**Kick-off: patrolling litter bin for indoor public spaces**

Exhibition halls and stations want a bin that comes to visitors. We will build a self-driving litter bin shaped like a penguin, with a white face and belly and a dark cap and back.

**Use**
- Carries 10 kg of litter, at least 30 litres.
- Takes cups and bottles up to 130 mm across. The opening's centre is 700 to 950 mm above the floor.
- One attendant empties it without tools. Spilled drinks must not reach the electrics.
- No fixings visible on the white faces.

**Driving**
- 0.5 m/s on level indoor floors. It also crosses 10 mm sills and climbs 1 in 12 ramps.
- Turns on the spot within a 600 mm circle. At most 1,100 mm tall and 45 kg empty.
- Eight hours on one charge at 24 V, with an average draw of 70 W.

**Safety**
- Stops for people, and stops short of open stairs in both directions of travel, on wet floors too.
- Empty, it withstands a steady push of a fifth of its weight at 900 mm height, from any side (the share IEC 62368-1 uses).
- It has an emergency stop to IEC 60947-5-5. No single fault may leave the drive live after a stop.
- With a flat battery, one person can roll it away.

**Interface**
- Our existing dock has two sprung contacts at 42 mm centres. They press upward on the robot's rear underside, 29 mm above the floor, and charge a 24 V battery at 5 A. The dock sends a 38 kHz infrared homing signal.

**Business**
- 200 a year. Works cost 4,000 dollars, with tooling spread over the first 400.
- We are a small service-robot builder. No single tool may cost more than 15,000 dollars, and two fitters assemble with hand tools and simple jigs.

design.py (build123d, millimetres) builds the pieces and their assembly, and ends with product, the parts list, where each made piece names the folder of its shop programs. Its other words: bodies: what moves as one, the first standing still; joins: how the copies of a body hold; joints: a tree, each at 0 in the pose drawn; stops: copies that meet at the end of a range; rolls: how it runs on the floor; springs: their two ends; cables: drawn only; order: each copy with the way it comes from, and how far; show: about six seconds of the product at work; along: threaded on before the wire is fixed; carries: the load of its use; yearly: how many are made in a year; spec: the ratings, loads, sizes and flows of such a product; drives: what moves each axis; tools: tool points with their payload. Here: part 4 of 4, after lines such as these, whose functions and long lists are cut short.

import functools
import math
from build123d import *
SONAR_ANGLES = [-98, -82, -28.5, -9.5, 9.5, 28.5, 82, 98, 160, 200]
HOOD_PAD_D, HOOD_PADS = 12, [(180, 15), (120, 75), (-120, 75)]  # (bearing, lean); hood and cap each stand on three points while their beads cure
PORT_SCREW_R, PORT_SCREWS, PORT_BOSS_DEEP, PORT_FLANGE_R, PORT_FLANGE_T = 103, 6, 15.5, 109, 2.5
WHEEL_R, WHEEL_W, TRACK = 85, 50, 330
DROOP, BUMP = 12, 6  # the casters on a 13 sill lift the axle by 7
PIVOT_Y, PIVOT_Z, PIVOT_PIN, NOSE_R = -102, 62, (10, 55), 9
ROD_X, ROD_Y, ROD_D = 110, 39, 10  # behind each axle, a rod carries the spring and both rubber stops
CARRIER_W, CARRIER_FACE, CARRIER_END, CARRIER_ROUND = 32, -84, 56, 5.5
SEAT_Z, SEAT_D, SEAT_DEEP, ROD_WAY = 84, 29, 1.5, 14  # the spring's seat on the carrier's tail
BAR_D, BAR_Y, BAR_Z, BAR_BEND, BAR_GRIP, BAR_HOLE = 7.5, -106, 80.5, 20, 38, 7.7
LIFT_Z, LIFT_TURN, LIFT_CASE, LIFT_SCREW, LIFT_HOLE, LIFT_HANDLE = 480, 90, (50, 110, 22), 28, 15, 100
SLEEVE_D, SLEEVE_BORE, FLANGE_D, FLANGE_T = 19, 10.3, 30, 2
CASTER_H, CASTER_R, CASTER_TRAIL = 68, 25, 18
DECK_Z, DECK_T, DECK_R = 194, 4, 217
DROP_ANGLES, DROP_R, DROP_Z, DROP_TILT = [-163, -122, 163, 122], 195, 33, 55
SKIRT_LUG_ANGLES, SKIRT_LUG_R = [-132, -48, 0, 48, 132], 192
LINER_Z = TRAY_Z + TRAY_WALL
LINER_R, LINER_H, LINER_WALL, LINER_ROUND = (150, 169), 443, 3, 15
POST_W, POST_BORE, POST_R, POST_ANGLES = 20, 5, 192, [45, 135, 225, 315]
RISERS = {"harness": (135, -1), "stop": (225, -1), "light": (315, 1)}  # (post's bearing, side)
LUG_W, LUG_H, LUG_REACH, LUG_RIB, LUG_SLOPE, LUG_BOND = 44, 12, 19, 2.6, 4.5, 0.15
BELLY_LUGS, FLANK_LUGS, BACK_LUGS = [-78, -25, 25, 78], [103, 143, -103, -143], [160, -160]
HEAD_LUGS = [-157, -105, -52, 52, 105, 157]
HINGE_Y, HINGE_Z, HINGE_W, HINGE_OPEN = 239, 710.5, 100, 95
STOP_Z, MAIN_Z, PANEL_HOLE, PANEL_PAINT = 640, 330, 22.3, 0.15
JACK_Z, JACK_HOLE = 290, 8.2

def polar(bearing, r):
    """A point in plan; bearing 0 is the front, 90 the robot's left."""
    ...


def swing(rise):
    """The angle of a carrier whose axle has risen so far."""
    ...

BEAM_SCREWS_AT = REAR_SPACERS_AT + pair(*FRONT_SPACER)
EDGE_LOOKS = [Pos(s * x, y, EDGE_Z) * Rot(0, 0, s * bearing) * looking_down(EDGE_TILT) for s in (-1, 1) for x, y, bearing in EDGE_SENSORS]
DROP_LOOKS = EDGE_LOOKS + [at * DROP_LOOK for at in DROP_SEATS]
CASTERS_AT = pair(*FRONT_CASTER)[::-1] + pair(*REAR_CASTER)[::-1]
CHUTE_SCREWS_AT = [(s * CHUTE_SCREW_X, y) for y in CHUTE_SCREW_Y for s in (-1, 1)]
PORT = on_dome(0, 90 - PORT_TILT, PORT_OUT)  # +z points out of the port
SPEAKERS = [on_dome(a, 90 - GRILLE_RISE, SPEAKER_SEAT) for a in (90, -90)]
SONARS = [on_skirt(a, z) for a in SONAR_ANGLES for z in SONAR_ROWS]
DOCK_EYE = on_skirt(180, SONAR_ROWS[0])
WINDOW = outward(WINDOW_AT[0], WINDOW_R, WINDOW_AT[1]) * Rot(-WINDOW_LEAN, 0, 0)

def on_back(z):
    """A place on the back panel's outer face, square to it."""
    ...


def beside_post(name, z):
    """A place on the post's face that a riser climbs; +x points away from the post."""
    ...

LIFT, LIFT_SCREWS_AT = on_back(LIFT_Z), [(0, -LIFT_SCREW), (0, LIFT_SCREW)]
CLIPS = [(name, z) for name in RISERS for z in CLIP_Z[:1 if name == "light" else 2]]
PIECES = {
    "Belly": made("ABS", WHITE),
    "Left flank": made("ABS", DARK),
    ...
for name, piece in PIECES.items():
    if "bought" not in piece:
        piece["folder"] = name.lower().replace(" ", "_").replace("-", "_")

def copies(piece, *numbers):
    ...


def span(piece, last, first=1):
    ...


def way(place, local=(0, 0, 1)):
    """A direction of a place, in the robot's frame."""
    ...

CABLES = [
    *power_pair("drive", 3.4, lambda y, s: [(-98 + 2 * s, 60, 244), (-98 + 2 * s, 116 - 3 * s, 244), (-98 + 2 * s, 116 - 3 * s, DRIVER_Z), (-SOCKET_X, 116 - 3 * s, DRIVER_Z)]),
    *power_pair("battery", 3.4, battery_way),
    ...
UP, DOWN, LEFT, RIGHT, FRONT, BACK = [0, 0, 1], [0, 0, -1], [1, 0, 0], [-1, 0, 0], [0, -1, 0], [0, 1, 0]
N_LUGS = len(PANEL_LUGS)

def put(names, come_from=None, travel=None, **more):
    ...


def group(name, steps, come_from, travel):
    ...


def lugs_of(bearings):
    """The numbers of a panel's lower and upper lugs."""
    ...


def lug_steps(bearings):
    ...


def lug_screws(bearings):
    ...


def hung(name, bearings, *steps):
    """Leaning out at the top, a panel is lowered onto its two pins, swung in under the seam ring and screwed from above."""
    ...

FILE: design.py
def wheel_unit(n, name):
    motor = [f"Motor stator-{n}", f"Motor brake-{n}", f"Motor hub-{n}", f"Tyre-{n}", *span("Motor bearing", 2 * n, 2 * n - 1)]
    pivot = [put(f"Bush-{2 * n - 1}", LEFT, 20), put(f"Bush-{2 * n}", RIGHT, 20), put(f"Clevis-{n}", DOWN, 30), put(f"Pivot pin-{n}", LEFT, 60), put(span("Set screw", 2 * n, 2 * n - 1), UP, 15)]
    steps = [put(f"Axle carrier-{n}"), *pivot, put(motor, UP, 120), put(f"Axle clamp-{n}", UP, 30), put(span("Clamp screw", 4 * n, 4 * n - 3), UP, 30)]
    return group(name, steps, UP, 200)


def sensor_steps(n):
    beam = way(DROP_LOOKS[n - 1])
    return [put(f"Drop sensor-{n}", beam, 15), put(span("Drop sensor screw", 2 * n, 2 * n - 1), beam, 15)]


def drop_unit(n):
    return group(f"drop seat {n}", [put(f"Drop seat-{n}"), *sensor_steps(n + len(EDGE_LOOKS))], DOWN, 20)


PORT_IN, WINDOW_IN = way(PORT, (0, 0, -1)), way(WINDOW, (0, 0, -1))
DOME_LUG_NUMBERS = range(2 * N_LUGS + 1, 2 * N_LUGS + len(HEAD_LUGS) + 1)
DOME_SCREW_NUMBERS = [n - N_LUGS for n in DOME_LUG_NUMBERS]
PANELS = {"Belly-1": BELLY_LUGS, "Left flank-1": FLANK_LUGS[:2], "Right flank-1": FLANK_LUGS[2:], "Back panel-1": BACK_LUGS}
ORDER = [
    put("Base plate-1"),
    put(span("Beam spacer", 8), UP, 20),
    *group("caster beam", [put("Caster beam-1"), put(span("Deck pillar", 4, 3), UP, 20), put(span("Pillar screw", 2), DOWN, 25)], UP, 20),
    put("Front beam-1", UP, 20),
    put(span("Beam screw", len(BEAM_SCREWS_AT)), DOWN, 35),
    put(span("Deck pillar", 2), UP, 20),
    put(span("Front pillar screw", 2), DOWN, 50),
    *[put([f"Caster plate-{n}", f"Caster fork-{n}", f"Caster wheel-{n}"], DOWN, 70) for n in range(1, 5)],
    put(span("Caster screw", 16), DOWN, 70),
    *group("dock contacts", [put("Contact block-1"), *[s for n in (1, 2) for s in group(f"contact {n}", [put(f"Charge contact-{n}"), put(f"Contact stud-{n}", DOWN, 30)], DOWN, 30)], put(span("Contact nut", 2), UP, 15)], DOWN, 30),
    put(span("Block screw", 2), DOWN, 30),
    put(span("Ring terminal", 2), UP, 15),
    put(span("Terminal nut", 2), UP, 15),
    *[step for n in range(1, len(DROP_ANGLES) + 1) for step in drop_unit(n)],
    put(span("Drop seat screw", len(DROP_ANGLES)), DOWN, 20),
    put(span("Dowel", 4), UP, 15),
    put(span("Guide rod", 2), UP, 20),
    put(span("Rod screw", 2), DOWN, 20),
    put(span("Bump stop", 2), UP, 150),
    *wheel_unit(1, "left wheel unit"),
    *wheel_unit(2, "right wheel unit"),
    put(span("Clevis screw", 4), UP, 40),
    put("Anti-roll bar-1", FRONT, 45),
    put(span("Set screw", 6, 5), UP, 15),
    put(span("Bump stop", 4, 3), UP, 110),
    put(span("Spring", 2), UP, 120),
    put(span("Spring sleeve", 2), UP, 110),
    *group("battery cover", [put("Battery cover-1"), put("Battery pad-1", DOWN, 150)], UP, 160),
    put(span("Cover screw", 4), UP, 150),
    *group("scanner", [put("Scanner bracket-1"), put("Scanner-1", UP, 20), put(span("Scanner screw", 4), DOWN, 30)], UP, 130),
    put(span("Bracket screw", 2), UP, 130),
    *group("deck", [
        put("Deck-1"),
        put(span("Standoff", 8), DOWN, 15),
        put(span("Lug pin", N_LUGS), UP, 20),
        put(span("Grommet", 4), UP, 15),
        *[step for n in (1, 2) for step in group(f"adjuster {n}", [put(f"Adjuster-{n}"), put(f"Adjuster nut-{n}", DOWN, 25)], UP, 25)],
        put(span("Adjuster nut", 4, 3), DOWN, 15),
        put(["Power board-1", "Control board-1"], UP, 20),
        put(span("Board screw", 8), UP, 20),
        put(["Motor driver-1", "Computer-1"], UP, 30),
        put(span("Unit screw", 8), UP, 50),
        put(span("Shelf pillar", 4), UP, 20),
        put(span("Shelf screw", 4), DOWN, 20),
        put("Sonar controller-1", DOWN, 20),
        put(span("Unit screw", 12, 9), DOWN, 30),
        *group("scanner bay", [put("Edge seat-1"), *[step for n in range(len(EDGE_LOOKS)) for step in sensor_steps(n + 1)], put("Scanner bay-1", BACK, 90), put(span("Edge seat screw", 2), BACK, 15)], DOWN, 20),
        put(span("Bay screw", 2), DOWN, 90),
        put(span("Post", 4), UP, 20),
        put(span("Post screw", 4), DOWN, 20),
    ], UP, 90),
    put(span("Deck screw", 4) + span("Rod screw", 4, 3), UP, 70),
    put(span("Nipple", 2), DOWN, 40),
    *[put(f"Cable clip-{n}", way(beside_post(*at), (1, 0, 0)), 10) for n, at in enumerate(CLIPS, 1)],
    {"group": "belly", "steps": [put("Belly-1"), *lug_steps(BELLY_LUGS), *group("light box", [put("Light box-1"), put("Figure window-1", way(WINDOW), 20), put("Light board-1", WINDOW_IN, 20), put(span("Light board screw", 4), WINDOW_IN, 20)], WINDOW_IN, 250)]},
    put("@belly", path=[[0, 0, LUG_H], [0, -260, 0]]),  # onto its four pins, before the seam ring closes over its upper lugs
    *group("seam ring", [put("Hinge block-1"), put(span("Dowel", 6, 5), UP, 15), put("Seam ring-1", UP, 20), put(span("Leaf screw", 4), UP, 25), put(span("Catch magnet", 2), UP, 15), put("Head switch-1", DOWN, 15), put("Pad block-1", DOWN, 15), put(span("Coupler screw", 2), DOWN, 15), put(span("Gasket", 2), UP, 15)], UP, 40),
    put(span("Post screw", 8, 5), UP, 25),
    lug_screws(BELLY_LUGS),
    *group("base cover", [  # wired while loose; its looms are plugged in from behind, before the back panel goes on
        put("Base cover-1"),
        *[put(f"Skirt lug-{n + 1}", [*polar(a, -1), 0], 30) for n, a in enumerate(SKIRT_LUG_ANGLES)],
        *[put(copies("Sonar", 2 * n + 1, 2 * n + 2), [*polar(a, 1), 0], 30) for n, a in enumerate(SONAR_ANGLES)],
        put("Dock receiver-1", way(DOCK_EYE), 30),
    ], DOWN, 220),
    put(span("Skirt screw", len(SKIRT_LUG_ANGLES)), DOWN, 20),
    *hung("left flank", PANELS["Left flank-1"]),
    *hung("right flank", PANELS["Right flank-1"]),
    *hung(
        "back panel", BACK_LUGS,
        *[s for n, (name, z) in enumerate((("Stop button-1", STOP_Z), ("Main switch-1", MAIN_Z))) for s in (put(name, way(on_back(z)), 50), put(f"Panel nut-{n + 1}", way(on_back(z), (0, 0, -1)), 50))],
        put("Charge jack-1", way(on_back(JACK_Z)), 30),
        put("Jack nut-1", way(on_back(JACK_Z), (0, 0, -1)), 30),
        put(["Lift case-1", "Lift crank-1"], way(LIFT, (0, 0, -1)), 30),
        put(span("Lift screw", 2), way(LIFT), 20),
        *[put(name, way(LIFT), 20) for name in ("Lift handle-1", "Handle washer-1", "Lift screw-3")],
    ),
    put("Battery-1", DOWN, 150),
    put(span("Battery tab", 2), DOWN, 20),
    put(span("Hatch screw", 6, 5), DOWN, 20),
    put("Battery hatch-1", DOWN, 20),
    put(span("Hatch screw", 4), DOWN, 20),
    put("Shelf-1", UP, 470),
    put(span("Shelf screw", 8, 5), UP, 50),
    *group("drip tray", [put("Drip tray-1"), put("Tray handle-1", UP, 30)], UP, 470),
    put("Liner-1", UP, 470),
    *group("head", [
        put("Head dome-1"),
        put(span("Hood pad", len(HOOD_PADS)), [0, 0.6, 0.8], 150),
        put("Hood-1", [0, 0.6, 0.8], 150),
        *group("cap", [put("Cap-1"), put("Cap strip-1", UP, 20), put("Camera-1", [0, -1, 0], 25)], UP, 130),
        *[put(f"Panel lug-{n}", [*polar(a, -1), 0], 30) for n, a in zip(DOME_LUG_NUMBERS, HEAD_LUGS)],
        put(copies("Insert", *DOME_SCREW_NUMBERS), DOWN, 20),
        *group("port", [put("Port bezel-1"), put("Light ring-1", PORT_IN, 30), put("Port drain-1", PORT_IN, 20), *group("throat", [put("Throat-1"), put("Ring board-1", way(PORT), 20), put("Port seal-1", way(PORT), 20)], PORT_IN, 60), put(span("Port screw", PORT_SCREWS), PORT_IN, 60)], PORT_IN, 60),
        *[s for n, at in enumerate(SPEAKERS) for s in (put(f"Speaker seat-{n + 1}", way(at, (0, 0, -1)), 40), put(f"Speaker-{n + 1}", way(at, (0, 0, -1)), 40), put(span("Speaker screw", 3 * n + 3, 3 * n + 1), way(at, (0, 0, -1)), 40))],
        *group("head plate", [
            put("Head plate-1"),
            put(span("Standoff", 12, 9), DOWN, 15),
            put(span("Striker", 3), DOWN, 15),
            put("Pin block-1", UP, 15),
            put(span("Shoulder screw", 2), UP, 15),
            put(["Hinge leaf-1", "Hinge arm-1"], DOWN, 20),
            put(span("Dowel", 8, 7), UP, 15),
            put(span("Hinge screw", 4), UP, 20),
            put("Head board-1", UP, 20),
            put(span("Board screw", 12, 9), UP, 20),
            *group("chute", [put("Chute-1"), put("Fill sensor-1", UP, 20), put("Sensor nut-1", DOWN, 160)], [0, -0.6, 0.8], 30),
            put(span("Chute screw", len(CHUTE_SCREWS_AT)), UP, 170),
        ], DOWN, 200),
        put(copies("Lug screw", *DOME_SCREW_NUMBERS), DOWN, 20),
    ], UP, 40),
    put(span("Leaf screw", 8, 5), BACK, 40),  # tightened with the head shut on its catches and guide pins
]

JOINS = [
    *[[panel, f"Panel lug-{n}", "glue"] for panel, bearings in PANELS.items() for numbers in lugs_of(bearings) for n in numbers],
    *[["Head dome-1", f"Panel lug-{n}", "glue"] for n in DOME_LUG_NUMBERS],
    *[[f"Insert-{n}", f"Panel lug-{n + N_LUGS}", "press"] for n in range(1, DOME_SCREW_NUMBERS[-1] + 1)],  # heat-set, the knurl melts in
    *[["Base cover-1", name, "glue"] for name in span("Skirt lug", len(SKIRT_LUG_ANGLES)) + span("Sonar", len(SONARS)) + ["Dock receiver-1"]],
    *[["Head dome-1", name, "glue"] for name in ("Cap-1", "Port bezel-1", "Speaker seat-1", "Speaker seat-2")],
    *[[shell, pad, "glue"] for shell in ("Head dome-1", "Hood-1") for pad in span("Hood pad", len(HOOD_PADS))],
    *[["Cap-1", name, "glue"] for name in ("Cap strip-1", "Camera-1")],
    *[["Light ring-1", name, "glue"] for name in ("Port bezel-1", "Port drain-1")],
    ["Drip tray-1", "Tray handle-1", "glue"],
    ["Drip tray-1", "Shelf-1", "rests"],
    ["Belly-1", "Light box-1", "glue"],
    ["Light box-1", "Figure window-1", "glue"],
    ["Battery cover-1", "Battery pad-1", "glue"],
    *[["Seam ring-1", name, "glue"] for name in span("Gasket", 2)],
    *[["Deck-1", name, "press"] for name in span("Standoff", 8)],  # these, the head plate's and the contact studs are clinched
    *[["Head plate-1", name, "press"] for name in span("Standoff", 12, 9)],
    *[["Deck-1", name, "snap"] for name in span("Grommet", 4)],
    *[[f"Cable clip-{n}", f"Post-{POST_ANGLES.index(RISERS[name][0]) + 1}", "snap"] for n, (name, _) in enumerate(CLIPS, 1)],
    *[[f"Axle carrier-{(n + 1) // 2}", f"Bush-{n}", "press"] for n in range(1, 5)],
    *[[host, f"Dowel-{n}", "press"] for n, host in enumerate(["Base plate-1"] * 4 + ["Hinge block-1"] * 2 + ["Hinge arm-1"] * 2, 1)],
    *[[f"Guide rod-{n}", name, "press"] for n in (1, 2) for name in copies("Bump stop", n, n + 2)],
    *[[f"Charge contact-{n}", f"Contact stud-{n}", "press"] for n in (1, 2)],
]

HEAD = [
    "Head dome-1", "Hood-1", "Cap-1", "Cap strip-1", "Camera-1", "Port bezel-1", "Light ring-1", "Ring board-1", "Port seal-1", "Port drain-1", "Throat-1", "Head plate-1", "Pin block-1", "Hinge arm-1", "Head board-1", "Chute-1", "Fill sensor-1", "Sensor nut-1",
    *span("Port screw", PORT_SCREWS), *span("Speaker seat", 2), *span("Speaker", 2), *span("Speaker screw", 6), *span("Striker", 3), *span("Chute screw", len(CHUTE_SCREWS_AT)),
    *span("Standoff", 12, 9), *span("Board screw", 12, 9), *span("Hinge screw", 4), *span("Shoulder screw", 2), *span("Dowel", 8, 7), *span("Hood pad", len(HOOD_PADS)),
    *copies("Panel lug", *DOME_LUG_NUMBERS), *copies("Insert", *DOME_SCREW_NUMBERS), *copies("Lug screw", *DOME_SCREW_NUMBERS),
]
BODIES, JOINTS, STOPS, SPRINGS, DRIVES, ROLLING = {"frame": ["Base plate-1"], "head": HEAD, "liner": ["Liner-1"]}, [], [], [], [], []
for n, side, s in ((1, "left", 1), (2, "right", -1)):
    both = (2 * n - 1, 2 * n)
    BODIES[f"{side} carrier"] = [f"Axle carrier-{n}", f"Axle clamp-{n}", f"Motor stator-{n}", f"Motor brake-{n}", f"Set screw-{n + 4}", *copies("Bush", *both), *span("Clamp screw", 4 * n, 4 * n - 3)]
    BODIES[f"{side} wheel"] = [f"Motor hub-{n}", f"Tyre-{n}", *copies("Motor bearing", *both)]
    JOINTS += [
        {"name": f"{side} suspension", "type": "hinge", "on": "frame", "moves": f"{side} carrier", "at": [s * ROD_X, PIVOT_Y, PIVOT_Z], "axis": [1, 0, 0], "range": [swing(-DROOP), swing(BUMP)]},
        {"name": f"{side} wheel", "type": "hinge", "on": f"{side} carrier", "moves": f"{side} wheel", "at": [s * TRACK / 2, 0, WHEEL_R], "axis": [1, 0, 0]},
    ]
    STOPS += [
        {"joint": f"{side} suspension", "at": swing(-DROOP), "between": [f"Axle carrier-{n}", f"Bump stop-{n}"]},
        {"joint": f"{side} suspension", "at": swing(BUMP), "between": [f"Axle carrier-{n}", f"Bump stop-{n + 2}"]},
    ]
    SPRINGS.append({"copy": f"Spring-{n}", "from": ["frame", [s * ROD_X, ROD_Y, DECK_Z - FLANGE_T]], "to": [f"{side} carrier", [s * ROD_X, ROD_Y, SEAT_Z]]})
    DRIVES.append({"joint": f"{side} wheel", "by": [f"Motor stator-{n}", f"Motor hub-{n}"], "rated": 5, "peak": 10, "speed": 337, "brake": True})  # 0.5 m/s
    ROLLING.append([f"{side} wheel", f"Tyre-{n}"])
BODIES["left carrier"].append("Anti-roll bar-1")  # a set screw holds each leg, and the back twists between them
SPRINGS.append({"copy": "Anti-roll bar-1", "from": ["left carrier", [ROD_X, CARRIER_FACE + BAR_GRIP, BAR_Z]], "to": ["right carrier", [-ROD_X, CARRIER_FACE + BAR_GRIP, BAR_Z]]})
BODIES["lift lever"] = ["Lift crank-1", "Lift handle-1", "Handle washer-1", "Lift screw-3"]
for n, (x, y) in enumerate(CASTERS_AT, 1):
    BODIES[f"caster fork {n}"], BODIES[f"caster wheel {n}"] = [f"Caster fork-{n}"], [f"Caster wheel-{n}"]
    JOINTS += [
        {"name": f"caster swivel {n}", "type": "hinge", "on": "frame", "moves": f"caster fork {n}", "at": [x, y, CASTER_H - 10], "axis": UP},
        {"name": f"caster wheel {n}", "type": "hinge", "on": f"caster fork {n}", "moves": f"caster wheel {n}", "at": [x, y + CASTER_TRAIL, CASTER_R], "axis": [1, 0, 0]},
    ]
    ROLLING.append([f"caster wheel {n}", f"Caster wheel-{n}"])
JOINTS += [
    {"name": "head", "type": "hinge", "on": "frame", "moves": "head", "at": [0, HINGE_Y, HINGE_Z], "axis": [-1, 0, 0], "range": [0, HINGE_OPEN], "holds_by": ["Hinge leaf-1", "Hinge arm-1"]},  # the springs carry most of its 7.8 N m, and friction the rest; open, it stands past centre
    {"name": "liner", "type": "slide", "on": "frame", "moves": "liner", "at": [0, 0, LINER_Z], "axis": UP, "range": [0, 470], "after": {"head": HINGE_OPEN}, "comes_out": True, "loose": True, "holds_by": "hand"},  # it only stands in the tray, which centres and keys it, and is lifted freely
    {"name": "wheel lift", "type": "hinge", "on": "frame", "moves": "lift lever", "at": list(LIFT.position), "axis": way(LIFT), "range": [0, LIFT_TURN], "holds_by": ["Lift case-1", "Lift crank-1"]},  # its cables idle while the robot drives, so it isn't coupled to the carriers
]
STOPS += [
    {"joint": "head", "at": 0, "between": ["Striker-1", "Catch magnet-1"]},
    {"joint": "head", "at": HINGE_OPEN, "between": ["Hinge arm-1", "Seam ring-1"]},
    {"joint": "liner", "at": 0, "between": ["Liner-1", "Drip tray-1"]},
]

product = {
    "name": "OVO mobile smart litter bin robot",
    "yearly": 200,
    "pieces": PIECES,
    "bodies": BODIES,
    "joins": JOINS,
    "joints": JOINTS,
    "stops": STOPS,
    "springs": SPRINGS,
    "drives": DRIVES,
    "rolls": {"along": [0, -1, 0], "wheels": ROLLING},
    "tools": [{"on": "Drip tray-1", "at": [0, 0, LINER_Z + LINER_H / 2], "payload_kg": 10}],
    "carries": [{"on": ["Liner-1"], "newtons": 100}],
    "cables": CABLES,
    "order": ORDER,
    "show": [
        {"light": True, "seconds": 0.3},
        {"move": {"roll": 600}, "seconds": 1.5},
        {"move": {"head": HINGE_OPEN}, "seconds": 1},
        {"move": {"liner": 460}, "seconds": 0.9},
        {"move": {"liner": 0}, "seconds": 0.8},
        {"move": {"head": 0}, "seconds": 0.9},
        {"move": {"roll": 0}, "seconds": 1.2},
    ],
    "spec": {"size": [482, 495, 972], "grams": 40000, "volts": 24, "watts": 70, "run_hours": 8},
}
